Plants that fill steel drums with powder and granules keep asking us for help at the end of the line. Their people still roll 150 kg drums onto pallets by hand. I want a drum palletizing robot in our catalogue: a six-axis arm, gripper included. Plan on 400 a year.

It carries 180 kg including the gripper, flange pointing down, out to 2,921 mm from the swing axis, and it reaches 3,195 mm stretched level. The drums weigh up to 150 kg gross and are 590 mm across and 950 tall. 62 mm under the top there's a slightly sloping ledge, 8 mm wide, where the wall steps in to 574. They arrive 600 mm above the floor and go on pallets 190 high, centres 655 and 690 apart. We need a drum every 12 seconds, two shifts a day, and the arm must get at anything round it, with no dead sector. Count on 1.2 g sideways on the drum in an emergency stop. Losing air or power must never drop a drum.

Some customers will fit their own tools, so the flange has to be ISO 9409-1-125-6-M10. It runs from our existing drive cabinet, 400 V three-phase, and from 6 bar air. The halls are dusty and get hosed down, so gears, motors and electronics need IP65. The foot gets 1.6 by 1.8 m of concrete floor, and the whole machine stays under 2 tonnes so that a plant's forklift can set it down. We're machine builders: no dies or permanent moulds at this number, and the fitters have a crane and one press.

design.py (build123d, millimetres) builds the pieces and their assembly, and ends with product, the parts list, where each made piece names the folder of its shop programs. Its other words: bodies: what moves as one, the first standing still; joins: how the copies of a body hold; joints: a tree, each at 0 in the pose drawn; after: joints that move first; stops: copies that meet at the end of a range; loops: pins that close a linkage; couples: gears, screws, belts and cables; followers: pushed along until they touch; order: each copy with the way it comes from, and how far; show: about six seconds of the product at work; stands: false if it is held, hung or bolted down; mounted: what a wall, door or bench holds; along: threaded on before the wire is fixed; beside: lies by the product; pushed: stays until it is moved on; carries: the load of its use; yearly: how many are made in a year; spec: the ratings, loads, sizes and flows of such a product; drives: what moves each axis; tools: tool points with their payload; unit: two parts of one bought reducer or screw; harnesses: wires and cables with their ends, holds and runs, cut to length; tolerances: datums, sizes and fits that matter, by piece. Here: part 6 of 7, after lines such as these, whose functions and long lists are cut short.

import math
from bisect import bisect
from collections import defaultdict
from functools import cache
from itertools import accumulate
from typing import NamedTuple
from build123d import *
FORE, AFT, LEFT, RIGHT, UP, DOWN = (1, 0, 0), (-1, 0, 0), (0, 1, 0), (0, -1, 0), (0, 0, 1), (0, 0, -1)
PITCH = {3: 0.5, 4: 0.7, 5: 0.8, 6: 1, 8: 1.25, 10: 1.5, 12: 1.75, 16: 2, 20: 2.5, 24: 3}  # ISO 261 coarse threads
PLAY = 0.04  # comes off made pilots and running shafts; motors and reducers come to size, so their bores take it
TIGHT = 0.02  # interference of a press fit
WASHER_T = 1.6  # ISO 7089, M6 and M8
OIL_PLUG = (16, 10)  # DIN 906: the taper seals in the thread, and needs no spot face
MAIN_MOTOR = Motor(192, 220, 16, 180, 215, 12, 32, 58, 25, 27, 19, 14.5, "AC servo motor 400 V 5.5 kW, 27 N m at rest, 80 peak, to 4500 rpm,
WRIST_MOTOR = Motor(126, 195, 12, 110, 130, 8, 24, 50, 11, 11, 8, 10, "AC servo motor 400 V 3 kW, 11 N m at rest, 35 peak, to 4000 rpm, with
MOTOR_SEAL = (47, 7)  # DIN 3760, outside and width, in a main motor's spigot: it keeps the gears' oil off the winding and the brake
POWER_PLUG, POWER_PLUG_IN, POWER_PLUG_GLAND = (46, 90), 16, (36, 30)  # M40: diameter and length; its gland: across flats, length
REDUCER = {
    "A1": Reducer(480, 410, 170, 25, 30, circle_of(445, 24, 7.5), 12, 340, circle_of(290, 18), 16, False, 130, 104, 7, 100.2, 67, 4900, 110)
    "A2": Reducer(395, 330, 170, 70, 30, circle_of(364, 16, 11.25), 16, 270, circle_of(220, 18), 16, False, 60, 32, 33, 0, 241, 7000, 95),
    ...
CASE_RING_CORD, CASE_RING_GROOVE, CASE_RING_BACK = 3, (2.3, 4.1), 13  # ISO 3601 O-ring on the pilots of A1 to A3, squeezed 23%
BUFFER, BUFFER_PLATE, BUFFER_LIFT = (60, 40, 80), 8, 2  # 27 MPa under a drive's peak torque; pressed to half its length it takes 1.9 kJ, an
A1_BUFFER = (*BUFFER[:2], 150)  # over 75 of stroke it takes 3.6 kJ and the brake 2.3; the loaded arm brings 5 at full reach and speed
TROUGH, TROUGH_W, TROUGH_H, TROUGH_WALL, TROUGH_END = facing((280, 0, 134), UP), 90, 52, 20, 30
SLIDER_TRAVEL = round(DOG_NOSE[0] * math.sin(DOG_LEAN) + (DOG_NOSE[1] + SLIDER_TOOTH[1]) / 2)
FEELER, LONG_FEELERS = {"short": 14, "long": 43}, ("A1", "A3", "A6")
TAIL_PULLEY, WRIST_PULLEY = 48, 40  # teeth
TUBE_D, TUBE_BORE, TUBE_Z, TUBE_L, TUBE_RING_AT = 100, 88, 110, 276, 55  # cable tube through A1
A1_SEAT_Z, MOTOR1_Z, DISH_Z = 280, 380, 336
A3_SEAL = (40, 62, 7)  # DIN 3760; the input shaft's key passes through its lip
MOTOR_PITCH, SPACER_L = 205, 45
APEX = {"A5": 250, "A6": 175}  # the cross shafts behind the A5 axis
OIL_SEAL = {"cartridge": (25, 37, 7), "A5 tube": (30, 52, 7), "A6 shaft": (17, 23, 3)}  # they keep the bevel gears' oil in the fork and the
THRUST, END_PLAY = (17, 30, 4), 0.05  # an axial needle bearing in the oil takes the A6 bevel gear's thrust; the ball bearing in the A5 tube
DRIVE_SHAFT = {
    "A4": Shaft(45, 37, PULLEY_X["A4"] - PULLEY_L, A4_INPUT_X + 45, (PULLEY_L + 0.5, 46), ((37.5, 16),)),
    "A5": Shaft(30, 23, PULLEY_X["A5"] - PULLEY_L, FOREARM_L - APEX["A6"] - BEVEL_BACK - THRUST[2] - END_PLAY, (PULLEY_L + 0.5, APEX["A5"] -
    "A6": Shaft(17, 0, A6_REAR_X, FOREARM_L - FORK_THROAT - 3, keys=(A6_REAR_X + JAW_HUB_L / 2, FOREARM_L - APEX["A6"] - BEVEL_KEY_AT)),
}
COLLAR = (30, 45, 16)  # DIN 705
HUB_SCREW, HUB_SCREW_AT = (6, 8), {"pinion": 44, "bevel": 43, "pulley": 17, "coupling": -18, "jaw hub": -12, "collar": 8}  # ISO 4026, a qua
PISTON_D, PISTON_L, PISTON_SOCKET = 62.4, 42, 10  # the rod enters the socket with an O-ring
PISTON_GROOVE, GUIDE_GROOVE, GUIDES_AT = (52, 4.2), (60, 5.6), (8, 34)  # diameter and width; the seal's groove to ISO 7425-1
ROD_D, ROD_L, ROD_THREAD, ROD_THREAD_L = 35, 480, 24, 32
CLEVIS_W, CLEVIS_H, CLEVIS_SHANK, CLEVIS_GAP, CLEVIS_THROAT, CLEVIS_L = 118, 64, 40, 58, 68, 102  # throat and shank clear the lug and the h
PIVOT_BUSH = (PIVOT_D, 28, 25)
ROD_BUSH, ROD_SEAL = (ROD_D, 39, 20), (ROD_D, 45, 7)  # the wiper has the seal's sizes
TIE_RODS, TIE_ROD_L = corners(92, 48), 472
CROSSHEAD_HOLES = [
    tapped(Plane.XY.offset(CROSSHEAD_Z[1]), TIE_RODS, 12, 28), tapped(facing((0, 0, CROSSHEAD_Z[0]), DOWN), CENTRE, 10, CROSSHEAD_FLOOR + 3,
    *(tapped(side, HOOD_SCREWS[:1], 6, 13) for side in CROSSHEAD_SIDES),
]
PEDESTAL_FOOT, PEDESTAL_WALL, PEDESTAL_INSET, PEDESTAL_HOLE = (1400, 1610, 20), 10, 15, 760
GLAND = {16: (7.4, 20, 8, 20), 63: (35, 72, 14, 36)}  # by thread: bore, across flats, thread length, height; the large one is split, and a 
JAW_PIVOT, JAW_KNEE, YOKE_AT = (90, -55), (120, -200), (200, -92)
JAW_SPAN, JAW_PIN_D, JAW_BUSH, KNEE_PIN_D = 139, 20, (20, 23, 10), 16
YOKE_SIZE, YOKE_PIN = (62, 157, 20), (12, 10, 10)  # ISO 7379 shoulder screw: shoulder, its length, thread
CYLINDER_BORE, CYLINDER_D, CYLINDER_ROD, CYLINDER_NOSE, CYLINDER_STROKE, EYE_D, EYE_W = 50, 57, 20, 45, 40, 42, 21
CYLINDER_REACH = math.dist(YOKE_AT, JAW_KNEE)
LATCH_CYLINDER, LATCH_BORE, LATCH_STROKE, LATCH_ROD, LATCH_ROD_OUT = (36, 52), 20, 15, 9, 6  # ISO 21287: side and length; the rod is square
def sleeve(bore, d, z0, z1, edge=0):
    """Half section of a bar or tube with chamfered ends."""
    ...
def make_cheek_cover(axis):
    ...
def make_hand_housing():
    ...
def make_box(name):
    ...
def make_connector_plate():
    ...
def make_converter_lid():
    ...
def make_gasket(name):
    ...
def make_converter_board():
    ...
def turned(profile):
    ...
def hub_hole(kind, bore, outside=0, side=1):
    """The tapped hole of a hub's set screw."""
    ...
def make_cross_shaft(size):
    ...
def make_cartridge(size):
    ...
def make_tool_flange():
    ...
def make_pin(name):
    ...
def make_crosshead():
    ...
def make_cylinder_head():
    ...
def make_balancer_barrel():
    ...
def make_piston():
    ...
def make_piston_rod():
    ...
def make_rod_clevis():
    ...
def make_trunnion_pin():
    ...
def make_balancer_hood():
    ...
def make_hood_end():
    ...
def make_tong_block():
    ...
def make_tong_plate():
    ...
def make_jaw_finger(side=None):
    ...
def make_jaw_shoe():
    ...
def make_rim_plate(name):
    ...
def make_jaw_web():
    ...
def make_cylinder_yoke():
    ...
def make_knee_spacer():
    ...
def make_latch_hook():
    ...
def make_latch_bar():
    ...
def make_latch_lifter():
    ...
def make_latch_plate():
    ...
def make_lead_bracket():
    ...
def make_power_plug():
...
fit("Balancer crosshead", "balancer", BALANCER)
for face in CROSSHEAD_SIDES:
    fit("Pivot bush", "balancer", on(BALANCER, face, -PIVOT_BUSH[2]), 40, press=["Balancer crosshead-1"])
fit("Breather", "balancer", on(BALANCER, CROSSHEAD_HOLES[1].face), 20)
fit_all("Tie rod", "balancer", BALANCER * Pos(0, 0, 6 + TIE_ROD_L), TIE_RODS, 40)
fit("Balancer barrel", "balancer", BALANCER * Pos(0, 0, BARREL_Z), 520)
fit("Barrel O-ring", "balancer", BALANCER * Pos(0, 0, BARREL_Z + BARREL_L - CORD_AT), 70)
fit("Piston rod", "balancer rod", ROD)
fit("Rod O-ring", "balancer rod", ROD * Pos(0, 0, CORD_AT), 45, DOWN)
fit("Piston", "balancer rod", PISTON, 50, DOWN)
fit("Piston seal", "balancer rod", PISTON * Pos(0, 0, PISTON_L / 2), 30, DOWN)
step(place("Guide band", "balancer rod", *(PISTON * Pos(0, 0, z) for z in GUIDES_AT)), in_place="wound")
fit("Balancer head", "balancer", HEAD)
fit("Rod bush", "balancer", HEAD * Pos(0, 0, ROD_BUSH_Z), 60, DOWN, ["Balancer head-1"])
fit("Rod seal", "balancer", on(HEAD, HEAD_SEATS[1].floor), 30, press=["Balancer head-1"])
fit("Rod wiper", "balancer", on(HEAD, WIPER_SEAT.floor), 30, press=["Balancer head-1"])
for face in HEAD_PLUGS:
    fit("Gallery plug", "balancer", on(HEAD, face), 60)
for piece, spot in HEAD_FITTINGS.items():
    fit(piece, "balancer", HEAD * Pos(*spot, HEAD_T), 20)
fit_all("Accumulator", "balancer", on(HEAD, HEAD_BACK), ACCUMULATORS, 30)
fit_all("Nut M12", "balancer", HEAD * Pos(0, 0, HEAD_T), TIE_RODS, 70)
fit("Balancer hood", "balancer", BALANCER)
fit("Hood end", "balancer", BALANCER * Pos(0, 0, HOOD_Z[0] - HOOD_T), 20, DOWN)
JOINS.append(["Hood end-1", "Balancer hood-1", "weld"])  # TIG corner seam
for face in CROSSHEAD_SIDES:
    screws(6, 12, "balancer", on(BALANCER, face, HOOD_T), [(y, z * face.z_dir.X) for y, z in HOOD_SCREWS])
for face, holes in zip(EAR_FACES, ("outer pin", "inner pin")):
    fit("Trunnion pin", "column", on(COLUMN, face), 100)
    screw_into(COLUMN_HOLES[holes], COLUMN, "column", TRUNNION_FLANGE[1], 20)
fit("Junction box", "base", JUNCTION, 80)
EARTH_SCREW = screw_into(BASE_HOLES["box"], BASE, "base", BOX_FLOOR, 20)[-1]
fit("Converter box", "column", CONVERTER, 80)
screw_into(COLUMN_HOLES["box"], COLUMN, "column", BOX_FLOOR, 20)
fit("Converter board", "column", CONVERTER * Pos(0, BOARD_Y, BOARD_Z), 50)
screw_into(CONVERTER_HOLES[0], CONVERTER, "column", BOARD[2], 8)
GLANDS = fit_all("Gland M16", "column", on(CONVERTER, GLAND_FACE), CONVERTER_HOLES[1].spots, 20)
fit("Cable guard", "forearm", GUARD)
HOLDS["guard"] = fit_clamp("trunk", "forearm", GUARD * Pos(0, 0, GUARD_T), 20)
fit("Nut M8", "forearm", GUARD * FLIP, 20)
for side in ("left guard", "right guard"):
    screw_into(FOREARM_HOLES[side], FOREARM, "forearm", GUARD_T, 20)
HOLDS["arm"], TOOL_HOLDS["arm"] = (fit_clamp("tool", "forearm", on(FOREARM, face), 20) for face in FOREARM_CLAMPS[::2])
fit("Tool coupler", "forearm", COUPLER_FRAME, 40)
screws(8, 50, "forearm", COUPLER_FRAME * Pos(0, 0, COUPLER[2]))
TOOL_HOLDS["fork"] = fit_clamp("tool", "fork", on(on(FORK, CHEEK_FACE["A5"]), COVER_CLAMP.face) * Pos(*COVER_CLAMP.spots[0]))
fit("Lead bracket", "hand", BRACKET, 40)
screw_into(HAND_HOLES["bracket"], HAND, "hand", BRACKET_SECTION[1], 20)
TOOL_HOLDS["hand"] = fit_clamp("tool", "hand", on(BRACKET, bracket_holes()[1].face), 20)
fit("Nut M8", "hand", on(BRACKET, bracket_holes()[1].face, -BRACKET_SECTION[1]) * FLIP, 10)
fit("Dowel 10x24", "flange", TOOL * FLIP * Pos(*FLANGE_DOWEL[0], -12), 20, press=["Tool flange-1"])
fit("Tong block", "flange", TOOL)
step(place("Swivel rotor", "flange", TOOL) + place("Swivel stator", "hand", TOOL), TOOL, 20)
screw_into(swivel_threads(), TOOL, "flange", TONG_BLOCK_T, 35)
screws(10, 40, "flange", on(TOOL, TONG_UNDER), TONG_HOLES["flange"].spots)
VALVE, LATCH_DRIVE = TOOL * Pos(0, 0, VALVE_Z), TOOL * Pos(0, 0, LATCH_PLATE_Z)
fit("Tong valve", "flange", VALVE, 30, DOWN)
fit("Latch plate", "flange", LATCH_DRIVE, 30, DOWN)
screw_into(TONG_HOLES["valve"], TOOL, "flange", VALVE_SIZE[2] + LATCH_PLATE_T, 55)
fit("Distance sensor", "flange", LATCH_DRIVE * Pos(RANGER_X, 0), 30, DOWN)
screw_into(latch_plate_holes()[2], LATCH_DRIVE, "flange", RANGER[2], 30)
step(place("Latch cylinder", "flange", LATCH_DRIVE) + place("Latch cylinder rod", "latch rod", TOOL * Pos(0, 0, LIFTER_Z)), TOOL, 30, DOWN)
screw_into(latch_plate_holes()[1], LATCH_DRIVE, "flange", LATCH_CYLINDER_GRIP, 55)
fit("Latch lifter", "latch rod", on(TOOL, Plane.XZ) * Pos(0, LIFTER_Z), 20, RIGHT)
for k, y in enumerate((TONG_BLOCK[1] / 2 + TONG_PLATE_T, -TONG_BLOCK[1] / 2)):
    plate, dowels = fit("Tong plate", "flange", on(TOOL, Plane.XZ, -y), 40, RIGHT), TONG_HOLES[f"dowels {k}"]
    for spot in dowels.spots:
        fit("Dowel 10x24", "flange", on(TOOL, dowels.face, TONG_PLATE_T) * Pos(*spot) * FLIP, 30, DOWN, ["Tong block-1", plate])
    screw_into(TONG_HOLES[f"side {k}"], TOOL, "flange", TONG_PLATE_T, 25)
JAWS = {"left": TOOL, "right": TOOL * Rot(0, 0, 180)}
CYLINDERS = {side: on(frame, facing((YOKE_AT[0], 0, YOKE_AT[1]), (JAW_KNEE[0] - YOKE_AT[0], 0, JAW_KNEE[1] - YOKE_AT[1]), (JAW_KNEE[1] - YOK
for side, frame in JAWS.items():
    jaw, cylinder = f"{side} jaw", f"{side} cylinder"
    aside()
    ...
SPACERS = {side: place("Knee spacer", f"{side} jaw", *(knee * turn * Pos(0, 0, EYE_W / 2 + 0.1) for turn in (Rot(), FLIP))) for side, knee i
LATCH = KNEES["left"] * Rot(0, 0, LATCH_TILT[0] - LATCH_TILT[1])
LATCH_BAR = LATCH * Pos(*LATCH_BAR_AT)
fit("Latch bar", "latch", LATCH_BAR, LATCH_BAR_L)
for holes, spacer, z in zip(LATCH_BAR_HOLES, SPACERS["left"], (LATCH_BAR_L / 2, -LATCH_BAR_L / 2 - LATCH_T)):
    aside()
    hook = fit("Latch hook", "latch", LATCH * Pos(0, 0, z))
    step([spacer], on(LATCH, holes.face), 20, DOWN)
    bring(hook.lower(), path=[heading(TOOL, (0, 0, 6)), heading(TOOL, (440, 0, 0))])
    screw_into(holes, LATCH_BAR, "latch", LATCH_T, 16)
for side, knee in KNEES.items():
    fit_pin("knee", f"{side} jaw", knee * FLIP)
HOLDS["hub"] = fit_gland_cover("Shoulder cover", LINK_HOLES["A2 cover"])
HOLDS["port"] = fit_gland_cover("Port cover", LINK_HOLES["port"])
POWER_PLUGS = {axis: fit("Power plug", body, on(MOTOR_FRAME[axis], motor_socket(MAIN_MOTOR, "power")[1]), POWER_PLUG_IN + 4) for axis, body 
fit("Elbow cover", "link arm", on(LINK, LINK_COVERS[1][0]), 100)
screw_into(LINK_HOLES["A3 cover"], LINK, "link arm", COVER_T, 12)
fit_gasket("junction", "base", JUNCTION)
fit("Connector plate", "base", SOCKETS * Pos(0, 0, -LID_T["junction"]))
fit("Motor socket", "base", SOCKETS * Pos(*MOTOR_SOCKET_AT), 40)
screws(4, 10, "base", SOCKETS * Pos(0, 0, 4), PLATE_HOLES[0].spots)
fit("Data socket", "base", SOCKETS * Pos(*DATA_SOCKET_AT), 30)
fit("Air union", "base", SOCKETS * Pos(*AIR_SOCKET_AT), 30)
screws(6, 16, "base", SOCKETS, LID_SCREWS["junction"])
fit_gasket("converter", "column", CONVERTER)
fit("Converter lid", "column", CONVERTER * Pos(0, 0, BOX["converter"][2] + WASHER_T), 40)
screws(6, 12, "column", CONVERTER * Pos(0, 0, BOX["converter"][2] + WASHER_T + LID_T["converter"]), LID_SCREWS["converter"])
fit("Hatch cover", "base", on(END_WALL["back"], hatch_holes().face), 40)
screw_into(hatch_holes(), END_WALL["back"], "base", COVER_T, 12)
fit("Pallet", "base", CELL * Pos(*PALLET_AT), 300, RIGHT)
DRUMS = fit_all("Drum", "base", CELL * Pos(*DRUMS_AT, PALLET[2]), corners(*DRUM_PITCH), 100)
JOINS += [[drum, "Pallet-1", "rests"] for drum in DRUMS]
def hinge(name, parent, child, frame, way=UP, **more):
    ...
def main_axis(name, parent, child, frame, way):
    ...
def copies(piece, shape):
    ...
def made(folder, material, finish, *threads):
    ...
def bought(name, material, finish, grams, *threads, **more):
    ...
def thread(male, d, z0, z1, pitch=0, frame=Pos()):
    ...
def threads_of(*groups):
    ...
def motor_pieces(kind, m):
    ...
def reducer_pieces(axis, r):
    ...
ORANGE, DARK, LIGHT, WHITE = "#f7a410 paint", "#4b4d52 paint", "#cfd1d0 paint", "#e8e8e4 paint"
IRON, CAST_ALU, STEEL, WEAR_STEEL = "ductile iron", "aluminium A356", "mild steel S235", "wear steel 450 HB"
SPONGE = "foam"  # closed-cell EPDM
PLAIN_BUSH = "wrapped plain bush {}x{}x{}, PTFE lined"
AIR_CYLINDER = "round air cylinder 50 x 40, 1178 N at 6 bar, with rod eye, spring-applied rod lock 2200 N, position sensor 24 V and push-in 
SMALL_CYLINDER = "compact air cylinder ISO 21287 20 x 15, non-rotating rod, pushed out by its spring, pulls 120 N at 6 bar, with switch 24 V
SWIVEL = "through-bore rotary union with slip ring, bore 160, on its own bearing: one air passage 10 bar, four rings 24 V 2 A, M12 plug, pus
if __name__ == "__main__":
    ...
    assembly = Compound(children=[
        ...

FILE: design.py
        *copies("A5 belt cover", make_cheek_cover("A5")),  # A5 belt cover
        *copies("A6 belt cover", make_cheek_cover("A6")),  # A6 belt cover
        *copies("Long cartridge", make_cartridge("long")),  # Long cartridge
        *copies("Short cartridge", make_cartridge("short")),  # Short cartridge
        *copies("Long cross shaft", make_cross_shaft("long")),  # Long cross shaft
        *copies("Short cross shaft", make_cross_shaft("short")),  # Short cross shaft
        *copies("Hand housing", make_hand_housing()),  # Hand housing
        *copies("Tool flange", make_tool_flange()),  # Tool flange
        *copies("Balancer crosshead", make_crosshead()),  # Balancer crosshead
        *copies("Balancer head", make_cylinder_head()),  # Balancer head
        *copies("Balancer barrel", make_balancer_barrel()),  # Balancer barrel
        *copies("Piston", make_piston()),  # Piston
        *copies("Piston rod", make_piston_rod()),  # Piston rod
        *copies("Rod clevis", make_rod_clevis()),  # Rod clevis
        *copies("Clevis pin", make_pin("clevis")),  # Clevis pin
        *copies("Trunnion pin", make_trunnion_pin()),  # Trunnion pin
        *copies("Balancer hood", make_balancer_hood()),  # Balancer hood
        *copies("Hood end", make_hood_end()),  # Hood end
        *copies("Junction box", make_box("junction")),  # Junction box
        *copies("Connector plate", make_connector_plate()),  # Connector plate
        *copies("Converter box", make_box("converter")),  # Converter box
        *copies("Converter lid", make_converter_lid()),  # Converter lid
        *copies("Junction gasket", make_gasket("junction")),  # Junction gasket
        *copies("Converter gasket", make_gasket("converter")),  # Converter gasket
        *copies("Converter board", make_converter_board()),  # Converter board
        *copies("Tong block", make_tong_block()),  # Tong block
        *copies("Tong plate", make_tong_plate()),  # Tong plate
        *copies("Jaw finger", make_jaw_finger()),  # Jaw finger
        *copies("Left toothed finger", make_jaw_finger("left")),  # Left toothed finger
        *copies("Right toothed finger", make_jaw_finger("right")),  # Right toothed finger
        *copies("Jaw shoe", make_jaw_shoe()),  # Jaw shoe
        *copies("Jaw lip", make_rim_plate("lip")),  # Jaw lip
        *copies("Jaw keeper", make_rim_plate("keeper")),  # Jaw keeper
        *copies("Jaw web", make_jaw_web()),  # Jaw web
        *copies("Jaw pin", make_pin("jaw")),  # Jaw pin
        *copies("Knee pin", make_pin("knee")),  # Knee pin
        *copies("Knee spacer", make_knee_spacer()),  # Knee spacer
        *copies("Cylinder yoke", make_cylinder_yoke()),  # Cylinder yoke
        *copies("Latch hook", make_latch_hook()),  # Latch hook
        *copies("Latch bar", make_latch_bar()),  # Latch bar
        *copies("Latch lifter", make_latch_lifter()),  # Latch lifter
        *copies("Latch plate", make_latch_plate()),  # Latch plate
        *copies("Lead bracket", make_lead_bracket()),  # Lead bracket
        *copies("Main motor case", make_motor_case(MAIN_MOTOR)),  # Main motor case
        *copies("Main motor stator", make_motor_stator(MAIN_MOTOR)),  # Main motor stator
        *copies("Main motor rotor", make_motor_rotor(MAIN_MOTOR)),  # Main motor rotor
        *copies("Main motor front bearing", make_motor_ring(MAIN_MOTOR, 0)),  # Main motor front bearing
        *copies("Main motor rear bearing", make_motor_ring(MAIN_MOTOR, 2)),  # Main motor rear bearing
        *copies("Main motor brake", make_motor_ring(MAIN_MOTOR, 3)),  # Main motor brake
        *copies("Main motor resolver", make_motor_ring(MAIN_MOTOR, 4)),  # Main motor resolver
        *copies("Main motor shaft seal", make_lip_seal(MAIN_MOTOR.shaft - 0.3, *MOTOR_SEAL)),  # Main motor shaft seal
        *copies("Wrist motor case", make_motor_case(WRIST_MOTOR)),  # Wrist motor case
        *copies("Wrist motor stator", make_motor_stator(WRIST_MOTOR)),  # Wrist motor stator
        *copies("Wrist motor rotor", make_motor_rotor(WRIST_MOTOR)),  # Wrist motor rotor
        *copies("Wrist motor front bearing", make_motor_ring(WRIST_MOTOR, 0)),  # Wrist motor front bearing
        *copies("Wrist motor rear bearing", make_motor_ring(WRIST_MOTOR, 2)),  # Wrist motor rear bearing
        *copies("Wrist motor brake", make_motor_ring(WRIST_MOTOR, 3)),  # Wrist motor brake
        *copies("Wrist motor resolver", make_motor_ring(WRIST_MOTOR, 4)),  # Wrist motor resolver
        *copies("A1 reducer case", make_reducer_case(REDUCER["A1"])),  # A1 reducer case
        *copies("A1 reducer carrier", make_reducer_carrier(REDUCER["A1"])),  # A1 reducer carrier
        *copies("A1 reducer disc", make_cycloid_disc(REDUCER["A1"])),  # A1 reducer disc
        *copies("A1 reducer main bearing", make_main_bearing(REDUCER["A1"])),  # A1 reducer main bearing
        *copies("A1 reducer seal", make_output_seal(REDUCER["A1"])),  # A1 reducer seal
        *copies("A1 reducer input", make_reducer_input(REDUCER["A1"])),  # A1 reducer input
        *copies("A2 reducer case", make_reducer_case(REDUCER["A2"])),  # A2 reducer case
        *copies("A2 reducer carrier", make_reducer_carrier(REDUCER["A2"])),  # A2 reducer carrier
        *copies("A2 reducer disc", make_cycloid_disc(REDUCER["A2"])),  # A2 reducer disc
        *copies("A2 reducer main bearing", make_main_bearing(REDUCER["A2"])),  # A2 reducer main bearing
        *copies("A2 reducer seal", make_output_seal(REDUCER["A2"])),  # A2 reducer seal
        *copies("A2 reducer input", make_reducer_input(REDUCER["A2"])),  # A2 reducer input
        *copies("A3 reducer case", make_reducer_case(REDUCER["A3"])),  # A3 reducer case
        *copies("A3 reducer carrier", make_reducer_carrier(REDUCER["A3"])),  # A3 reducer carrier
        *copies("A3 reducer disc", make_cycloid_disc(REDUCER["A3"])),  # A3 reducer disc
        *copies("A3 reducer main bearing", make_main_bearing(REDUCER["A3"])),  # A3 reducer main bearing
        *copies("A3 reducer seal", make_output_seal(REDUCER["A3"])),  # A3 reducer seal
        *copies("A3 reducer input", make_reducer_input(REDUCER["A3"])),  # A3 reducer input
        *copies("A4 reducer case", make_reducer_case(REDUCER["A4"])),  # A4 reducer case
        *copies("A4 reducer carrier", make_reducer_carrier(REDUCER["A4"])),  # A4 reducer carrier
        *copies("A4 reducer disc", make_cycloid_disc(REDUCER["A4"])),  # A4 reducer disc
        *copies("A4 reducer main bearing", make_main_bearing(REDUCER["A4"])),  # A4 reducer main bearing
        *copies("A4 reducer seal", make_output_seal(REDUCER["A4"])),  # A4 reducer seal
        *copies("A4 reducer rear seal", make_rear_seal(REDUCER["A4"])),  # A4 reducer rear seal
        *copies("A4 reducer input seal", make_input_seal(REDUCER["A4"])),  # A4 reducer input seal
        *copies("A4 reducer input", make_reducer_input(REDUCER["A4"])),  # A4 reducer input
        *copies("A5 reducer case", make_reducer_case(REDUCER["A5"])),  # A5 reducer case
        *copies("A5 reducer carrier", make_reducer_carrier(REDUCER["A5"])),  # A5 reducer carrier
        *copies("A5 reducer disc", make_cycloid_disc(REDUCER["A5"])),  # A5 reducer disc
        *copies("A5 reducer main bearing", make_main_bearing(REDUCER["A5"])),  # A5 reducer main bearing
        *copies("A5 reducer seal", make_output_seal(REDUCER["A5"])),  # A5 reducer seal
        *copies("A5 reducer rear seal", make_rear_seal(REDUCER["A5"])),  # A5 reducer rear seal
        *copies("A5 reducer input seal", make_input_seal(REDUCER["A5"])),  # A5 reducer input seal
        *copies("A5 reducer input", make_reducer_input(REDUCER["A5"])),  # A5 reducer input
        *copies("A6 reducer case", make_reducer_case(REDUCER["A6"])),  # A6 reducer case
        *copies("A6 reducer carrier", make_reducer_carrier(REDUCER["A6"])),  # A6 reducer carrier
        *copies("A6 reducer disc", make_cycloid_disc(REDUCER["A6"])),  # A6 reducer disc
        *copies("A6 reducer main bearing", make_main_bearing(REDUCER["A6"])),  # A6 reducer main bearing
        *copies("A6 reducer seal", make_output_seal(REDUCER["A6"])),  # A6 reducer seal
        *copies("A6 reducer rear seal", make_rear_seal(REDUCER["A6"])),  # A6 reducer rear seal
        *copies("A6 reducer input seal", make_input_seal(REDUCER["A6"])),  # A6 reducer input seal
        *copies("A6 reducer input", make_reducer_input(REDUCER["A6"])),  # A6 reducer input
        *copies("Main motor O-ring", make_o_ring(MAIN_MOTOR.pilot + 5, 2)),  # Main motor O-ring
        *copies("Wrist motor O-ring", make_o_ring(WRIST_MOTOR.pilot + 5, 2)),  # Wrist motor O-ring
        *copies("Barrel O-ring", make_o_ring(71.5, 2)),  # Barrel O-ring
        *copies("Rod O-ring", make_o_ring(31.5, 2)),  # Rod O-ring
        *copies("Tube O-ring", make_o_ring(96.5, 2)),  # Tube O-ring
        *copies("Cartridge O-ring", make_o_ring(66.5, 2)),  # Cartridge O-ring
        *copies("A1 case O-ring", make_o_ring(405, CASE_RING_CORD)),  # A1 case O-ring
        *copies("A2 case O-ring", make_o_ring(325, CASE_RING_CORD)),  # A2 case O-ring
        *copies("A3 case O-ring", make_o_ring(265, CASE_RING_CORD)),  # A3 case O-ring
        *copies("A1 tube seal", make_shaft_seal(TUBE_D, 120, 12)),  # A1 tube seal
        *copies("A3 shaft seal", make_shaft_seal(*A3_SEAL)),  # A3 shaft seal
        *copies("Cartridge seal", make_shaft_seal(*OIL_SEAL["cartridge"])),  # Cartridge seal
        *copies("A5 tube seal", make_shaft_seal(*OIL_SEAL["A5 tube"])),  # A5 tube seal
        *copies("A6 shaft seal", make_shaft_seal(*OIL_SEAL["A6 shaft"])),  # A6 shaft seal
        *copies("Rod seal", make_lip_seal(ROD_SEAL[0] - 0.5, ROD_SEAL[1] + 0.3, ROD_SEAL[2])),  # Rod seal
        *copies("Rod wiper", make_shaft_seal(*ROD_SEAL)),  # Rod wiper
        *copies("Piston seal", make_piston_ring(PISTON_GROOVE, 0.6)),  # Piston seal
        *copies("Guide band", make_piston_ring(GUIDE_GROOVE, -PLAY)),  # Guide band
        *copies("Bearing 6004 inner ring", make_bearing_ring("6004", False)),  # Bearing 6004 inner ring
        *copies("Bearing 6004 outer ring", make_bearing_ring("6004", True)),  # Bearing 6004 outer ring
        *copies("Bearing 6306 inner ring", make_bearing_ring("6306", False)),  # Bearing 6306 inner ring
        *copies("Bearing 6306 outer ring", make_bearing_ring("6306", True)),  # Bearing 6306 outer ring
        *copies("Bearing 6009 inner ring", make_bearing_ring("6009", False)),  # Bearing 6009 inner ring
        *copies("Bearing 6009 outer ring", make_bearing_ring("6009", True)),  # Bearing 6009 outer ring
        *copies("Bearing 6820 inner ring", make_bearing_ring("6820", False)),  # Bearing 6820 inner ring
        *copies("Bearing 6820 outer ring", make_bearing_ring("6820", True)),  # Bearing 6820 outer ring
        *copies("Bearing 6703 inner ring", make_bearing_ring("6703", False)),  # Bearing 6703 inner ring
        *copies("Bearing 6703 outer ring", make_bearing_ring("6703", True)),  # Bearing 6703 outer ring
        *copies("Bearing 6706 inner ring", make_bearing_ring("6706", False)),  # Bearing 6706 inner ring
        *copies("Bearing 6706 outer ring", make_bearing_ring("6706", True)),  # Bearing 6706 outer ring
        *copies("Bearing 6903 inner ring", make_bearing_ring("6903", False)),  # Bearing 6903 inner ring
        *copies("Bearing 6903 outer ring", make_bearing_ring("6903", True)),  # Bearing 6903 outer ring
        *copies("Bearing 6906 inner ring", make_bearing_ring("6906", False)),  # Bearing 6906 inner ring
        *copies("Bearing 6906 outer ring", make_bearing_ring("6906", True)),  # Bearing 6906 outer ring
        *copies("Bearing 5005 inner ring", make_bearing_ring("5005", False)),  # Bearing 5005 inner ring
        *copies("Bearing 5005 outer ring", make_bearing_ring("5005", True)),  # Bearing 5005 outer ring
        *copies("Needle bearing HK172415", make_needle_bearing("HK172415")),  # Needle bearing HK172415
        *copies("Needle bearing BK1712", make_needle_bearing("BK1712")),  # Needle bearing BK1712
        *copies("Thrust bearing", turned(sleeve(THRUST[0] + 0.2, THRUST[1], 0, THRUST[2], 0.2))),  # Thrust bearing
        *copies("Pivot bush", make_bush(*PIVOT_BUSH, 2 * PLAY)),  # Pivot bush
        *copies("Rod bush", make_bush(*ROD_BUSH, TIGHT)),  # Rod bush
        *copies("Jaw bush", make_bush(*JAW_BUSH, TIGHT)),  # Jaw bush
        *copies("Bevel gear 17", make_bevel_gear(17, -1)),  # Bevel gear 17
        *copies("Bevel gear 20", make_bevel_gear(20, 1)),  # Bevel gear 20
        *copies("Left-hand bevel gear 20", make_bevel_gear(20, -1)),  # Left-hand bevel gear 20
        *copies("Bevel gear 30", make_bevel_gear(30, -1)),  # Bevel gear 30
        *copies("Wrist pulley", make_pulley(WRIST_PULLEY, 20, True)),  # Wrist pulley
        *copies("A4 shaft pulley", make_pulley(TAIL_PULLEY, DRIVE_SHAFT["A4"].d, True)),  # A4 shaft pulley
        *copies("A5 shaft pulley", make_pulley(TAIL_PULLEY, DRIVE_SHAFT["A5"].d, True)),  # A5 shaft pulley
        *copies("Motor pulley", make_pulley(TAIL_PULLEY, WRIST_MOTOR.shaft, False)),  # Motor pulley
        *copies("Motor belt", make_belt(TAIL_PULLEY, MOTOR_PITCH)),  # Motor belt
        *copies("A5 wrist belt", make_belt(WRIST_PULLEY, APEX["A5"])),  # A5 wrist belt
        *copies("A6 wrist belt", make_belt(WRIST_PULLEY, APEX["A6"])),  # A6 wrist belt
        *copies("Idler axle", make_idler_axle()),  # Idler axle
        *copies("Idler roller", make_idler_roller()),  # Idler roller
        *copies("Shaft collar", make_collar()),  # Shaft collar
        *copies("A3 coupling", make_coupling()),  # A3 coupling
        *copies("A6 shaft hub", make_jaw_hub(17)),  # A6 shaft hub
        *copies("A6 motor hub", make_jaw_hub(WRIST_MOTOR.shaft)),  # A6 motor hub
        *copies("A6 coupling spider", make_spider()),  # A6 coupling spider
        *copies("Key 5x5", make_key(17)),  # Key 5x5
        *copies("Key 6x6", make_key(20)),  # Key 6x6
        *copies("Key 10x8", make_key(32)),  # Key 10x8
        *copies("A1 buffer", make_buffer(*A1_BUFFER)),  # A1 buffer
        *copies("Stop buffer", make_buffer(*BUFFER)),  # Stop buffer
        *copies("A5 buffer", make_a5_buffer()),  # A5 buffer
        *copies("Oil plug", make_set_screw(*OIL_PLUG)),  # Oil plug
        *copies("Gallery plug", make_screw_plug(10)),  # Gallery plug
        *copies("Zeroing cartridge", make_capped_nipple(8, 28, FEELER["short"])),  # Zeroing cartridge
        *copies("Long zeroing cartridge", make_capped_nipple(8, 28, FEELER["long"])),  # Long zeroing cartridge
        *copies("Breather", make_capped_nipple(10, 16)),  # Breather
        *copies("Filling valve", make_capped_nipple(10, 30)),  # Filling valve
        *copies("Bursting disc", make_capped_nipple(10, 12)),  # Bursting disc
        *copies("Accumulator", make_accumulator()),  # Accumulator
        *copies("Pressure gauge", make_pressure_gauge()),  # Pressure gauge
        *copies("Tie rod", turned(sleeve(0, 12, -TIE_ROD_L, 0, 0.6))),  # Tie rod
        *copies("Air cylinder", make_air_cylinder()),  # Air cylinder
        *copies("Air cylinder rod", make_air_cylinder_rod()),  # Air cylinder rod
        *copies("Rod lock", make_rod_lock()),  # Rod lock
        *copies("Tong valve", make_valve()),  # Tong valve
        *copies("Latch cylinder", make_latch_cylinder()),  # Latch cylinder
        *copies("Latch cylinder rod", make_latch_cylinder_rod()),  # Latch cylinder rod
        *copies("Distance sensor", make_ranger()),  # Distance sensor
        *copies("Swivel rotor", make_swivel_rotor()),  # Swivel rotor
        *copies("Swivel stator", make_swivel_stator()),  # Swivel stator
        *copies("Motor socket", make_motor_socket()),  # Motor socket
        *copies("Power plug", make_power_plug()),  # Power plug
        *copies("Data socket", make_bulkhead(20, 23)),  # Data socket
        *copies("Air union", make_bulkhead(16, 16)),  # Air union
        *copies("Gland M16", make_gland(16)),  # Gland M16
        *copies("Gland M63", make_gland(63)),  # Gland M63
        *copies("Gland nut M63", make_hex_head(63, 0, 72, 8, 63)),  # Gland nut M63
        *copies("Main cable clamp", make_cable_clamp("main")),  # Main cable clamp
        *copies("Trunk cable clamp", make_cable_clamp("trunk")),  # Trunk cable clamp
        *copies("Tool cable clamp", make_cable_clamp("tool")),  # Tool cable clamp
        *copies("Tool coupler", make_tool_coupler()),  # Tool coupler
        *copies("Locating pin", make_dowel(20, 40)),  # Locating pin
        *copies("Flattened locating pin", make_dowel(20, 40, True)),  # Flattened locating pin
        *copies("Dowel 10x24", make_dowel(10, 24)),  # Dowel 10x24
        *copies("Dowel 8x20", make_dowel(8, 20)),  # Dowel 8x20
        *copies("Shoulder screw", make_shoulder_screw()),  # Shoulder screw
        *copies("Circlip 25", make_circlip(25)),  # Circlip 25
        *copies("Circlip 20", make_circlip(20)),  # Circlip 20
        *copies("Circlip 16", make_circlip(16)),  # Circlip 16
        *copies("Anchor bolt", make_hex_head(20, PEDESTAL_FOOT[2], 30, 12.5)),  # Anchor bolt
        *copies("Idler spacer", make_spacer()),  # Idler spacer
        *copies("Bolt M24x60", make_hex_head(24, 60, 36, 15)),  # Bolt M24x60
        *copies("Washer M24", turned(sleeve(25, 44, 0, 4))),  # Washer M24
        *copies("Washer M8", turned(sleeve(8.4, 16, 0, WASHER_T))),  # Washer M8
        *copies("Washer M6", turned(sleeve(6.4, 12, 0, WASHER_T))),  # Washer M6
        *copies("Large washer M6", turned(sleeve(6.4, 18, 0, WASHER_T))),  # Large washer M6
        *copies("Cylinder nut", make_hex_head(CYLINDER_NOSE, 0, 55, 10, CYLINDER_NOSE)),  # Cylinder nut
        *copies("Earth stud", make_hex_head(8, 16, 13, 5.3)),  # Earth stud
        *copies("Nut M8", make_hex_head(8, 0, 13, 6.8, 8)),  # Nut M8
        *copies("Nut M12", make_hex_head(12, 0, 18, 10.8, 12)),  # Nut M12
        *copies("Set screw M6x8", make_set_screw(*HUB_SCREW)),  # Set screw M6x8
        *copies("Set screw M8x10", make_set_screw(8, 10)),  # Set screw M8x10
        *copies("Screw M3x8", make_screw(3, 8)),  # Screw M3x8
        *copies("Screw M4x10", make_screw(4, 10)),  # Screw M4x10
        *copies("Screw M4x30", make_screw(4, 30)),  # Screw M4x30
        *copies("Screw M4x55", make_screw(4, 55)),  # Screw M4x55
        *copies("Screw M5x12", make_screw(5, 12)),  # Screw M5x12
        *copies("Screw M5x16", make_screw(5, 16)),  # Screw M5x16
        *copies("Screw M5x35", make_screw(5, 35)),  # Screw M5x35
        *copies("Screw M5x55", make_screw(5, 55)),  # Screw M5x55
        *copies("Screw M6x12", make_screw(6, 12)),  # Screw M6x12
        *copies("Screw M6x16", make_screw(6, 16)),  # Screw M6x16
        *copies("Screw M6x20", make_screw(6, 20)),  # Screw M6x20
        *copies("Screw M6x30", make_screw(6, 30)),  # Screw M6x30
        *copies("Screw M8x16", make_screw(8, 16)),  # Screw M8x16
        *copies("Screw M8x20", make_screw(8, 20)),  # Screw M8x20
        *copies("Screw M8x25", make_screw(8, 25)),  # Screw M8x25
        *copies("Screw M8x30", make_screw(8, 30)),  # Screw M8x30
        *copies("Screw M8x35", make_screw(8, 35)),  # Screw M8x35
        *copies("Screw M8x50", make_screw(8, 50)),  # Screw M8x50
        *copies("Screw M8x55", make_screw(8, 55)),  # Screw M8x55
        *copies("Screw M8x100", make_screw(8, 100)),  # Screw M8x100
        *copies("Screw M10x25", make_screw(10, 25)),  # Screw M10x25
        *copies("Screw M10x30", make_screw(10, 30)),  # Screw M10x30
        *copies("Screw M10x40", make_screw(10, 40)),  # Screw M10x40
        *copies("Screw M10x90", make_screw(10, 90)),  # Screw M10x90
        *copies("Screw M12x30", make_screw(12, 30)),  # Screw M12x30
        *copies("Screw M12x35", make_screw(12, 35)),  # Screw M12x35
        *copies("Screw M12x50", make_screw(12, 50)),  # Screw M12x50
        *copies("Screw M12x70", make_screw(12, 70)),  # Screw M12x70
        *copies("Screw M12x80", make_screw(12, 80)),  # Screw M12x80
        *copies("Screw M16x50", make_screw(16, 50)),  # Screw M16x50
        *copies("Screw M16x55", make_screw(16, 55)),  # Screw M16x55
        *copies("Screw M16x65", make_screw(16, 65)),  # Screw M16x65
        *copies("Screw M16x80", make_screw(16, 80)),  # Screw M16x80
        *copies("Pallet", make_pallet()),  # Pallet
        *copies("Drum", make_drum()),  # Drum
    ])

product = {
    "name": "Drum palletizing robot, six axes, 180 kg",
    "yearly": 400,
    "pieces": {
        "Pedestal foot": made("pedestal_foot", STEEL, LIGHT),
        "Pedestal side": made("pedestal_side", STEEL, LIGHT),
        "Pedestal front": made("pedestal_front", STEEL, LIGHT),
        "Pedestal back": made("pedestal_back", STEEL, LIGHT),
        "Hatch cover": made("hatch_cover", "aluminium 5052-H32", LIGHT),
        "Pedestal top": made("pedestal_top", STEEL, LIGHT),
        "Base": made("base", IRON, DARK),
        "Cable tube": made("cable_tube", "structural steel S355", "steel"),
        "Cable liner": made("cable_liner", "acetal (POM)", "black plastic"),
        "Rotating column": made("rotating_column", IRON, ORANGE),
        "A1 pinion": made("a1_pinion", "case-hardening steel 16MnCr5", "steel"),
        "Link arm": made("link_arm", IRON, ORANGE),
        "A2 stop block": made("a2_stop_block", "structural steel S355", ORANGE),
        "A3 stop block": made("a3_stop_block", "structural steel S355", ORANGE),
        "Stop dog": made("stop_dog", "structural steel S355", "zinc steel"),
        "Stop slider": made("stop_slider", "steel C45", "blackened steel"),
        "Trough cover": made("trough_cover", "structural steel S355", "zinc steel"),
        "Gauge holder": made("gauge_holder", STEEL, ORANGE),
        "Shoulder cover": made("shoulder_cover", "aluminium 5052-H32", ORANGE),
        "Elbow cover": made("elbow_cover", "aluminium 5052-H32", ORANGE),
        "Port cover": made("port_cover", "aluminium 5052-H32", ORANGE),
        "Forearm": made("forearm", CAST_ALU, ORANGE),
        "A3 input shaft": made("a3_input_shaft", "alloy steel 42CrMo4", "steel"),
        "Motor carrier": made("motor_carrier", CAST_ALU, DARK),
        "Window cover": made("window_cover", "aluminium 5052-H32", DARK),
        "Cable guard": made("cable_guard", STEEL, ORANGE),
        "A4 drive tube": made("a4_drive_tube", "hardened shaft steel", "steel"),
        "A5 drive tube": made("a5_drive_tube", "hardened shaft steel", "steel"),
        "A6 drive shaft": made("a6_drive_shaft", "hardened shaft steel", "steel"),
        "A4 tube cap": made("a4_tube_cap", "steel C45", "steel"),
        "A5 tube cap": made("a5_tube_cap", "steel C45", "steel"),
        "Bearing spacer": made("bearing_spacer", "steel C45", "steel"),
        "Wrist fork": made("wrist_fork", CAST_ALU, ORANGE),
        "A5 belt cover": made("a5_belt_cover", CAST_ALU, ORANGE),
        "A6 belt cover": made("a6_belt_cover", CAST_ALU, ORANGE),
        "Long cartridge": made("long_cartridge", "steel C45", "steel"),
        "Short cartridge": made("short_cartridge", "steel C45", "steel"),
        "Long cross shaft": made("long_cross_shaft", "alloy steel 42CrMo4", "steel"),
        "Short cross shaft": made("short_cross_shaft", "alloy steel 42CrMo4", "steel"),
        "Hand housing": made("hand_housing", CAST_ALU, ORANGE),
        "Tool flange": made("tool_flange", "alloy steel 42CrMo4", "blackened steel"),
        "Balancer crosshead": made("balancer_crosshead", "aluminium 7075-T6", "black anodised aluminium", *threads_of(CROSSHEAD_HOLES[0])),
        "Balancer head": made("balancer_head", "aluminium 7075-T6", "black anodised aluminium"),
        "Balancer barrel": made("balancer_barrel", "structural steel S355", "blackened steel"),
        "Piston": made("piston", IRON, "steel", thread(False, ROD_THREAD, 0, PISTON_L - PISTON_SOCKET)),

        "Piston rod": made("piston_rod", "alloy steel 42CrMo4", "chrome", thread(True, ROD_THREAD, -2 * PITCH[ROD_THREAD], -ROD_THREAD_L), thread(True, ROD_THREAD, ROD_L + 2 * PITCH[ROD_THREAD], ROD_L + ROD_THREAD_L)),
        "Rod clevis": made("rod_clevis", "steel C45", "blackened steel", thread(False, ROD_THREAD, -CLEVIS_L, -CLEVIS_THROAT)),
        "Clevis pin": made("clevis_pin", "alloy steel 42CrMo4", "blackened steel"),
        "Trunnion pin": made("trunnion_pin", "alloy steel 42CrMo4", ORANGE),
        "Balancer hood": made("balancer_hood", "aluminium 5052-H32", DARK),
        "Hood end": made("hood_end", "aluminium 5052-H32", DARK),
        "Junction box": made("junction_box", CAST_ALU, DARK),
        "Connector plate": made("connector_plate", "aluminium 5052-H32", "aluminium"),
        "Converter box": made("converter_box", CAST_ALU, DARK),
        "Converter lid": made("converter_lid", "aluminium 5052-H32", DARK),
        "Junction gasket": made("junction_gasket", SPONGE, "black rubber"),
        "Converter gasket": made("converter_gasket", SPONGE, "black rubber"),
        "Converter board": made("converter_board", "FR4", "green plastic"),
        "Tong block": made("tong_block", "aluminium 7075-T6", "aluminium"),
        "Tong plate": made("tong_plate", "structural steel S355", "zinc steel"),
        "Jaw finger": made("jaw_finger", WEAR_STEEL, WHITE),
        "Left toothed finger": made("left_toothed_finger", WEAR_STEEL, WHITE),
        "Right toothed finger": made("right_toothed_finger", WEAR_STEEL, WHITE),
        "Jaw shoe": made("jaw_shoe", "aluminium 7075-T6", "aluminium"),
        "Jaw lip": made("jaw_lip", WEAR_STEEL, "zinc steel"),
        "Jaw keeper": made("jaw_keeper", WEAR_STEEL, "zinc steel"),
        "Jaw web": made("jaw_web", "aluminium 7075-T6", "aluminium"),
        "Jaw pin": made("jaw_pin", "alloy steel 42CrMo4", "blackened steel"),
        "Knee pin": made("knee_pin", "alloy steel 42CrMo4", "blackened steel"),
        "Knee spacer": made("knee_spacer", "alloy steel 42CrMo4", "blackened steel"),
        "Cylinder yoke": made("cylinder_yoke", "aluminium 7075-T6", "aluminium"),
        "Latch hook": made("latch_hook", WEAR_STEEL, "blackened steel"),
        "Latch bar": made("latch_bar", "steel C45", "blackened steel"),
        "Latch lifter": made("latch_lifter", "acetal (POM)", "black plastic"),
        "Latch plate": made("latch_plate", "aluminium 5052-H32", "aluminium"),
        "Lead bracket": made("lead_bracket", STEEL, DARK),
        **motor_pieces("Main", MAIN_MOTOR),
        **motor_pieces("Wrist", WRIST_MOTOR),
        **{name: piece for axis, r in REDUCER.items() for name, piece in reducer_pieces(axis, r).items()},
        "Main motor O-ring": {"bought": "ORING 185x2"},
        "Wrist motor O-ring": {"bought": "ORING 115x2"},
        "Barrel O-ring": {"bought": "ORING 71.5x2"},
        "Rod O-ring": {"bought": "ORING 31.5x2"},
        "Tube O-ring": {"bought": "ORING 96.5x2"},
        "Cartridge O-ring": {"bought": "ORING 66.5x2"},
        "A1 case O-ring": {"bought": "ORING 405x3"},
        "A2 case O-ring": {"bought": "ORING 325x3"},
        "A3 case O-ring": {"bought": "ORING 265x3"},
        "A1 tube seal": bought("radial shaft seal DIN 3760 100x120x12 FKM", "rubber FKM", "black rubber", 60),
        "A3 shaft seal": bought("radial shaft seal DIN 3760 40x62x7 FKM", "rubber FKM", "black rubber", 18),
        "Cartridge seal": bought("radial shaft seal DIN 3760 25x37x7 FKM", "rubber FKM", "black rubber", 7),
        "A5 tube seal": bought("radial shaft seal DIN 3760 30x52x7 FKM", "rubber FKM", "black rubber", 15),
        "A6 shaft seal": bought("radial shaft seal G 17x23x3 for needle bearings", "rubber NBR", "black rubber", 1.3),
        "Rod seal": bought("hydraulic rod seal 35x45x7, 400 bar", "TPU", "blue rubber", 4),
        "Rod wiper": bought("rod wiper seal 35x45x7 in a steel case", "TPU", "black rubber", 9),
        "Piston seal": bought("hydraulic piston seal ISO 7425-1 63x52x4.2, PTFE glide ring on an NBR energiser, 400 bar, 5 m/s", "rubber NBR", "brown plastic", 9),
        "Guide band": bought("piston guide strip 5.5 x 1.5, bronze-filled PTFE, cut for bore 63", "PTFE", "brown plastic", 5, flexible=True),
        "Bearing 6004 inner ring": bought("sealed ball bearing 6004-2RS C3", "steel", "steel", 21),
        "Bearing 6004 outer ring": bought("sealed ball bearing 6004-2RS C3", "steel", "steel", 48),
        "Bearing 6306 inner ring": bought("sealed ball bearing 6306-2RS", "steel", "steel", 105),
        "Bearing 6306 outer ring": bought("sealed ball bearing 6306-2RS", "steel", "steel", 245),
        "Bearing 6009 inner ring": bought("sealed ball bearing 6009-2RS", "steel", "steel", 72),
        "Bearing 6009 outer ring": bought("sealed ball bearing 6009-2RS", "steel", "steel", 168),
        "Bearing 6820 inner ring": bought("sealed ball bearing 6820-2RS", "steel", "steel", 93),
        "Bearing 6820 outer ring": bought("sealed ball bearing 6820-2RS", "steel", "steel", 217),
        "Bearing 6703 inner ring": bought("sealed ball bearing 6703-2RS", "steel", "steel", 1.5),
        "Bearing 6703 outer ring": bought("sealed ball bearing 6703-2RS", "steel", "steel", 2.5),
        "Bearing 6706 inner ring": bought("sealed ball bearing 6706-2RS", "steel", "steel", 3),
        "Bearing 6706 outer ring": bought("sealed ball bearing 6706-2RS", "steel", "steel", 5),
        "Bearing 6903 inner ring": bought("sealed ball bearing 6903-2RS C3", "steel", "steel", 5),
        "Bearing 6903 outer ring": bought("sealed ball bearing 6903-2RS C3", "steel", "steel", 13),
        "Bearing 6906 inner ring": bought("sealed ball bearing 6906-2RS C3", "steel", "steel", 14),
        "Bearing 6906 outer ring": bought("sealed ball bearing 6906-2RS C3", "steel", "steel", 34),
        "Bearing 5005 inner ring": bought("sealed double-row cylindrical roller bearing SL04 5005-PP, 25x47x30", "steel", "steel", 80),
        "Bearing 5005 outer ring": bought("sealed double-row cylindrical roller bearing SL04 5005-PP, 25x47x30", "steel", "steel", 160),
        "Needle bearing HK172415": bought("drawn cup needle bearing HK172415, 17x24x15", "steel", "steel", 18),
        "Needle bearing BK1712": bought("drawn cup needle bearing BK1712, closed end", "steel", "steel", 14),
        "Thrust bearing": bought("axial needle bearing AXK1730 between two AS washers, 17x30x4", "steel", "steel", 12),
        "Pivot bush": bought(PLAIN_BUSH.format(*PIVOT_BUSH), "phosphor bronze", "bronze", 24),
        "Rod bush": bought(PLAIN_BUSH.format(*ROD_BUSH), "phosphor bronze", "bronze", 35),
        "Jaw bush": bought(PLAIN_BUSH.format(*JAW_BUSH), "phosphor bronze", "bronze", 8),
        "Bevel gear 17": bought("spiral mitre gear module 2.5, 25 teeth, left hand, hardened and ground, bore 17 with keyway", "steel", "steel", 340, *threads_of(hub_hole("bevel", 17))),
        "Bevel gear 20": bought("spiral mitre gear module 2.5, 25 teeth, right hand, hardened and ground, bore 20 with keyway", "steel", "steel", 320, *threads_of(hub_hole("bevel", 20))),
        "Left-hand bevel gear 20": bought("spiral mitre gear module 2.5, 25 teeth, left hand, hardened and ground, bore 20 with keyway", "steel", "steel", 320, *threads_of(hub_hole("bevel", 20))),
        "Bevel gear 30": bought("spiral mitre gear module 2.5, 25 teeth, left hand, hardened and ground, bore 30 with two flats", "steel", "steel", 280, *threads_of(hub_hole("bevel", 30))),
        "Wrist pulley": bought("timing pulley HTD 5M, 40 teeth, 25 mm belt, bore 20, keyway", "steel", "steel", 620, *threads_of(pulley_hole(WRIST_PULLEY, 20))),
        "A4 shaft pulley": bought("timing pulley HTD 5M, 48 teeth, 25 mm belt, bore 45 with two flats", "steel", "steel", 640, *threads_of(pulley_hole(TAIL_PULLEY, DRIVE_SHAFT["A4"].d))),
        "A5 shaft pulley": bought("timing pulley HTD 5M, 48 teeth, 25 mm belt, bore 30 with two flats", "steel", "steel", 840, *threads_of(pulley_hole(TAIL_PULLEY, DRIVE_SHAFT["A5"].d))),
        "Motor pulley": bought("timing pulley HTD 5M, 48 teeth, 25 mm belt, bore 24, keyway, no flanges", "steel", "steel", 870, *threads_of(pulley_hole(TAIL_PULLEY, WRIST_MOTOR.shaft))),
        "Motor belt": bought("timing belt round-tooth 5 mm, 25 wide, endless, 660 long, 132 teeth", "rubber", "black rubber", 56, flexible=True),
        "A5 wrist belt": bought("timing belt round-tooth 5 mm, 25 wide, endless, 710 long, 142 teeth", "rubber", "black rubber", 60, flexible=True),
        "A6 wrist belt": bought("timing belt round-tooth 5 mm, 25 wide, endless, 560 long, 112 teeth", "rubber", "black rubber", 48, flexible=True),
        "Idler axle": bought("eccentric tensioning roller 32 x 27 on sealed bearings, for M8", "steel", "zinc steel", 96),
        "Idler roller": bought("eccentric tensioning roller 32 x 27 on sealed bearings, for M8", "steel", "steel", 100),
        "Shaft collar": bought("shaft collar DIN 705 30x45x16", "steel", "blackened steel", 105, *threads_of(hub_hole("collar", COLLAR[0]))),
        "A3 coupling": bought("sleeve coupling 32 to 32, keyed", "steel", "blackened steel", 1140, *threads_of(*coupling_holes())),
        "A6 shaft hub": bought("hub of backlash-free jaw coupling size 19, bore 17, keyway", "steel", "blackened steel", 215, *threads_of(jaw_hub_hole(17))),
        "A6 motor hub": bought("hub of backlash-free jaw coupling size 19, bore 24, keyway", "steel", "blackened steel", 170, *threads_of(jaw_hub_hole(WRIST_MOTOR.shaft))),
        "A6 coupling spider": bought("spider of backlash-free jaw coupling size 19, 64 Shore D, 21 N m, 42 peak", "TPU", "green rubber", 8),
        "Key 5x5": bought("parallel key DIN 6885 A 5x5x20", "steel C45", "steel", 3.7),
        "Key 6x6": bought("parallel key DIN 6885 A 6x6x20", "steel C45", "steel", 5.3),
        "Key 10x8": bought("parallel key DIN 6885 A 10x8x40", "steel C45", "steel", 24),
        "A1 buffer": bought("polyurethane block buffer {}x{}x{}, 92 Shore A, on a steel plate".format(*A1_BUFFER), "TPU", "black rubber", 510),
        "Stop buffer": bought("polyurethane block buffer {}x{}x{}, 92 Shore A, on a steel plate".format(*BUFFER), "TPU", "black rubber", 330),
        "A5 buffer": bought("polyurethane stop buffer 40x15 on a steel plate, M8", "TPU", "black rubber", 40, thread(True, 8, 0, -14)),
        "Oil plug": bought("magnetic taper plug DIN 906 M16x1.5", "steel", "zinc steel", 13, thread(True, OIL_PLUG[0], 0, -OIL_PLUG[1], 1.5)),
        "Gallery plug": bought("screw plug DIN 908 M10x1 with seal", "steel", "zinc steel", 7, thread(True, 10, 0, -7.5, 1)),
        "Zeroing cartridge": bought("zeroing gauge cartridge M8 with cap, sprung feeler 14, stroke 8", "steel", "blackened steel", 23, thread(True, 8, 0, -8)),
        "Long zeroing cartridge": bought("zeroing gauge cartridge M8 with cap, sprung feeler 43, stroke 8", "steel", "blackened steel", 26, thread(True, 8, 0, -8)),
        "Breather": bought("sintered breather M10x1", "brass", "brass", 14, thread(True, 10, 0, -8, 1)),
        "Filling valve": bought("hydraulic test coupling M10x1 with check valve, seal and cap, 400 bar", "steel", "zinc steel", 36, thread(True, 10, 0, -8, 1)),
        "Bursting disc": bought("bursting disc plug M10x1 with seal, 210 bar", "steel", "zinc steel", 18, thread(True, 10, 0, -8, 1)),
        "Accumulator": bought("bladder accumulator 1.5 l, 250 bar, nitrogen at 90 bar, M20x1.5", "steel", "black paint", 3600, thread(True, 20, 0, -14, 1.5)),
        "Pressure gauge": bought("pressure gauge 50, 250 bar, back entry M10x1", "stainless steel", "chrome", 110, thread(True, 10, 0, -8, 1)),
        "Tie rod": {"bought": f"ROD M12x{TIE_ROD_L}"},
        "Air cylinder": bought(AIR_CYLINDER, "aluminium", "aluminium", 510),
        "Air cylinder rod": bought(AIR_CYLINDER, "stainless steel", "chrome", 690),
        "Rod lock": bought(AIR_CYLINDER, "aluminium", "aluminium", 450, thread(True, CYLINDER_NOSE, -10, 23, 1.5)),
        "Tong valve": bought("IO-Link valve terminal 24 V 6 W: 5/2 valve for the jaws, 3/2 valve for locks and latch, pressure sensor, four M8 sensor inputs, M12 plug, push-in fittings", "aluminium", "aluminium", 520),
        "Latch cylinder": bought(SMALL_CYLINDER, "aluminium", "aluminium", 150),
        "Latch cylinder rod": bought(SMALL_CYLINDER, "stainless steel", "chrome", 40, thread(True, 8, 0, -16)),
        "Distance sensor": bought("laser distance sensor 24 V 1 W, 200 to 600 mm within 0.5, analogue output, lead with M8 plug", "aluminium", "black paint", 40),
        "Swivel rotor": bought(SWIVEL, "aluminium", "black anodised aluminium", 600, *threads_of(swivel_threads())),
        "Swivel stator": bought(SWIVEL, "aluminium", "black anodised aluminium", 550),
        "Motor socket": bought("heavy-duty connector 24 B, bulkhead housing, modular insert, 39 contacts and earth, 500 V, to 40 A", "aluminium", "grey paint", 320),
        "Power plug": bought("M40 power plug, 6 poles, 630 V, contacts to 16 mm2, EMC gland with five-hole sealing insert 4 x 7 and 1 x 5, IP67", "zinc", "nickel", 380, thread(False, 40, -POWER_PLUG_IN, 0, 1.5)),
        "Data socket": bought("M23 panel socket, 4 pins, M20x1.5", "brass", "nickel", 60, thread(True, 20, 0, -18, 1.5)),
        "Air union": bought("push-in bulkhead union 6 mm, M16x1.5", "brass", "nickel", 35, thread(True, 16, 0, -18, 1.5)),
        "Gland M16": bought("EMC cable gland M16x1.5", "brass", "nickel", 24, thread(True, 16, 0, -GLAND[16][2], 1.5)),
        "Gland M63": bought("split cable gland M63x1.5 for leads with plugs: two halves and a slit insert", "PA6", "black plastic", 130, thread(True, 63, 0, -GLAND[63][2], 1.5)),
        "Gland nut M63": bought("gland lock nut M63x1.5", "PA6", "black plastic", 14, thread(False, 63, 0, 8, 1.5)),
        "Main cable clamp": bought("hinged cable clamp 36", "PA6", "black plastic", 56),
        "Trunk cable clamp": bought("hinged cable clamp 33", "PA6", "black plastic", 52),
        "Tool cable clamp": bought("hinged conduit clamp 16", "PA6", "black plastic", 24),
        "Tool coupler": bought("feed-through block, M12 4-pole and 6 mm push-in union", "aluminium", "aluminium", 70),
        "Locating pin": {"bought": "ISO2338 20x40"},
        "Flattened locating pin": bought("flattened locating dowel pin DIN 6321 20x40, ground", "steel", "steel", 85),
        "Dowel 10x24": {"bought": "ISO2338 10x24"},
        "Dowel 8x20": {"bought": "ISO2338 8x20"},
        "Shoulder screw": bought("shoulder screw ISO 7379 12x10, M10", "steel", "blackened steel", 35, thread(True, 10, -YOKE_PIN[1], -YOKE_PIN[1] - 16)),
        "Circlip 25": bought("shaft circlip DIN 471 25 x 1.2, groove 23.9 x 1.3", "spring steel", "blackened spring steel", 1.8, flexible=True),
        "Circlip 20": bought("shaft circlip DIN 471 20 x 1.2, groove 19 x 1.3", "spring steel", "blackened spring steel", 1.3, flexible=True),
        "Circlip 16": bought("shaft circlip DIN 471 16 x 1, groove 15.2 x 1.1", "spring steel", "blackened spring steel", 0.7, flexible=True),
        "Anchor bolt": bought("concrete anchor 20 x 170 with hexagon head, drawn down to the floor", "steel", "zinc steel", 125, hosted=True),
        "Idler spacer": bought("spacer sleeve 9 x 24 x 45, steel", "steel", "zinc steel", 137),
        "Bolt M24x60": {"bought": "ISO4017 M24x60", "finish": "blackened steel"},
        "Washer M24": {"bought": "ISO7089 M24", "finish": "blackened steel"},
        "Washer M8": {"bought": "ISO7089 M8"},
        "Washer M6": {"bought": "ISO7089 M6"},
        "Large washer M6": bought("large or penny washer ISO7093 M6, 18 x 1.6, zinc steel", "steel", "zinc steel", 2.8),
        "Cylinder nut": bought("cylinder mounting nut M45x1.5", "steel", "zinc steel", 80, thread(False, CYLINDER_NOSE, 0, 10, 1.5)),
        "Earth stud": {"bought": "ISO4017 M8x16"},
        "Nut M8": {"bought": "ISO4032 M8"},
        "Nut M12": {"bought": "ISO4032 M12"},
        "Set screw M6x8": {"bought": "ISO4026 M6x8", "finish": "blackened steel"},
        "Set screw M8x10": {"bought": "ISO4026 M8x10", "finish": ORANGE},
        **{name: {"bought": standard, "finish": "blackened steel"} for name, standard in SCREWS.items()},
        "Pallet": bought("wooden pallet", "pine", "#c99f5c paint", 90000, prop=True),
        "Drum": bought("steel drum 230 l, empty", "steel", "#a9adb1 paint", 20000, prop=True),
    },
    "bodies": dict(BODIES),
    "joins": JOINS,

    "joints": [
        # A1, A2, A3 and A5 have buffers just past their ranges
        main_axis("A1", "base", "column", COLUMN * Pos(0, 0, A1_SEAT_Z), UP),
        main_axis("A2", "column", "link arm", LINK, LEFT),
        main_axis("A3", "link arm", "forearm", FOREARM, LEFT),
        main_axis("A4", "forearm", "fork", A4_FRAME, UP),
        main_axis("A5", "fork", "hand", FORK, LEFT),
        main_axis("A6", "hand", "flange", A6_FRAME, UP),
        hinge("A1 centre gear", "column", "A1 centre gear", COLUMN * Pos(0, 0, A1_SEAT_Z)),
        {**hinge("trailing stop", "base", "stop slider", SLIDER * Pos(0, 0, TROUGH_H / 2), LEFT), "type": "slide", "range": [-SLIDER_TRAVEL, SLIDER_TRAVEL]},
        hinge("A1 rotor", "column", "A1 rotor", MOTOR_FRAME["A1"]),
        hinge("A2 rotor", "column", "A2 rotor", MOTOR_FRAME["A2"]),
        *(hinge(f"{axis} rotor", "forearm", f"{axis} rotor", MOTOR_FRAME[axis], UP if axis == "A3" else DOWN) for axis in ("A3", "A4", "A5")),
        hinge("A4 shaft", "forearm", "A4 shaft", LINE),
        hinge("A5 shaft", "fork", "A5 shaft", A4_FRAME),
        hinge("A6 shaft", "fork", "A6 shaft", A4_FRAME),
        *(hinge(f"{axis} cross shaft", "fork", f"{axis} cross shaft", FORK * Pos(-span, 0, 0), LEFT) for axis, span in APEX.items()),
        hinge("A5 input", "fork", "A5 input", FORK, LEFT),
        *(hinge(f"{axis} idler", "fork", f"{axis} idler", frame, UP if axis == "A5" else DOWN) for axis, frame in IDLERS.items()),
        *(hinge(f"{axis} tail idler", "forearm", f"{axis} tail idler", frame, DOWN) for axis, frame in TAIL_IDLERS.items()),
        hinge("A6 pivot shaft", "hand", "A6 pivot shaft", FORK, LEFT),
        hinge("A6 input", "hand", "A6 input", A6_FRAME),
        hinge("balancer", "column", "balancer", BALANCER, FORE),
        {**hinge("balancer rod", "balancer", "balancer rod", HEAD), "type": "slide", "range": PISTON_RANGE},
        *(hinge(f"{side} jaw", "flange", f"{side} jaw", on(frame, Plane.XZ) * Pos(*JAW_PIVOT)) for side, frame in JAWS.items()),
        *(hinge(f"{side} cylinder", "flange", f"{side} cylinder", frame, LEFT) for side, frame in CYLINDERS.items()),
        *({**hinge(f"{side} rod", f"{side} cylinder", f"{side} rod", frame), "type": "slide", "range": [-CYLINDER_STROKE, 0], "after": {"latch rod": -LATCH_STROKE}} for side, frame in CYLINDERS.items()),
        hinge("latch", "left jaw", "latch", LATCH),
        {**hinge("latch rod", "flange", "latch rod", LATCH_DRIVE * Pos(0, 0, -LATCH_CYLINDER[1]), DOWN), "type": "slide", "range": [-LATCH_STROKE, 0]},
    ],
    "followers": [{"joint": "trailing stop", "between": ["Stop slider-1", "Stop dog-1"], "pushed": True}],
    "stops": [{"joint": "trailing stop", "at": side * SLIDER_TRAVEL, "between": [f"A1 buffer-{k}", "Base-1"]} for k, side in ((1, 1), (2, -1))],
    "loops": [
        {"between": ["balancer rod", "link arm"], "at": point(CLEVIS), "axis": heading(CLEVIS, FORE)},
        *({"between": [f"{side} rod", f"{side} jaw"], "at": point(frame, (0, 0, CYLINDER_REACH)), "axis": heading(frame, LEFT)} for side, frame in CYLINDERS.items()),
        {"between": ["latch rod", "latch"], "type": "slot", "at": point(LATCH_BAR), "axis": heading(LATCH_BAR), "along": heading(TOOL, FORE)},
    ],
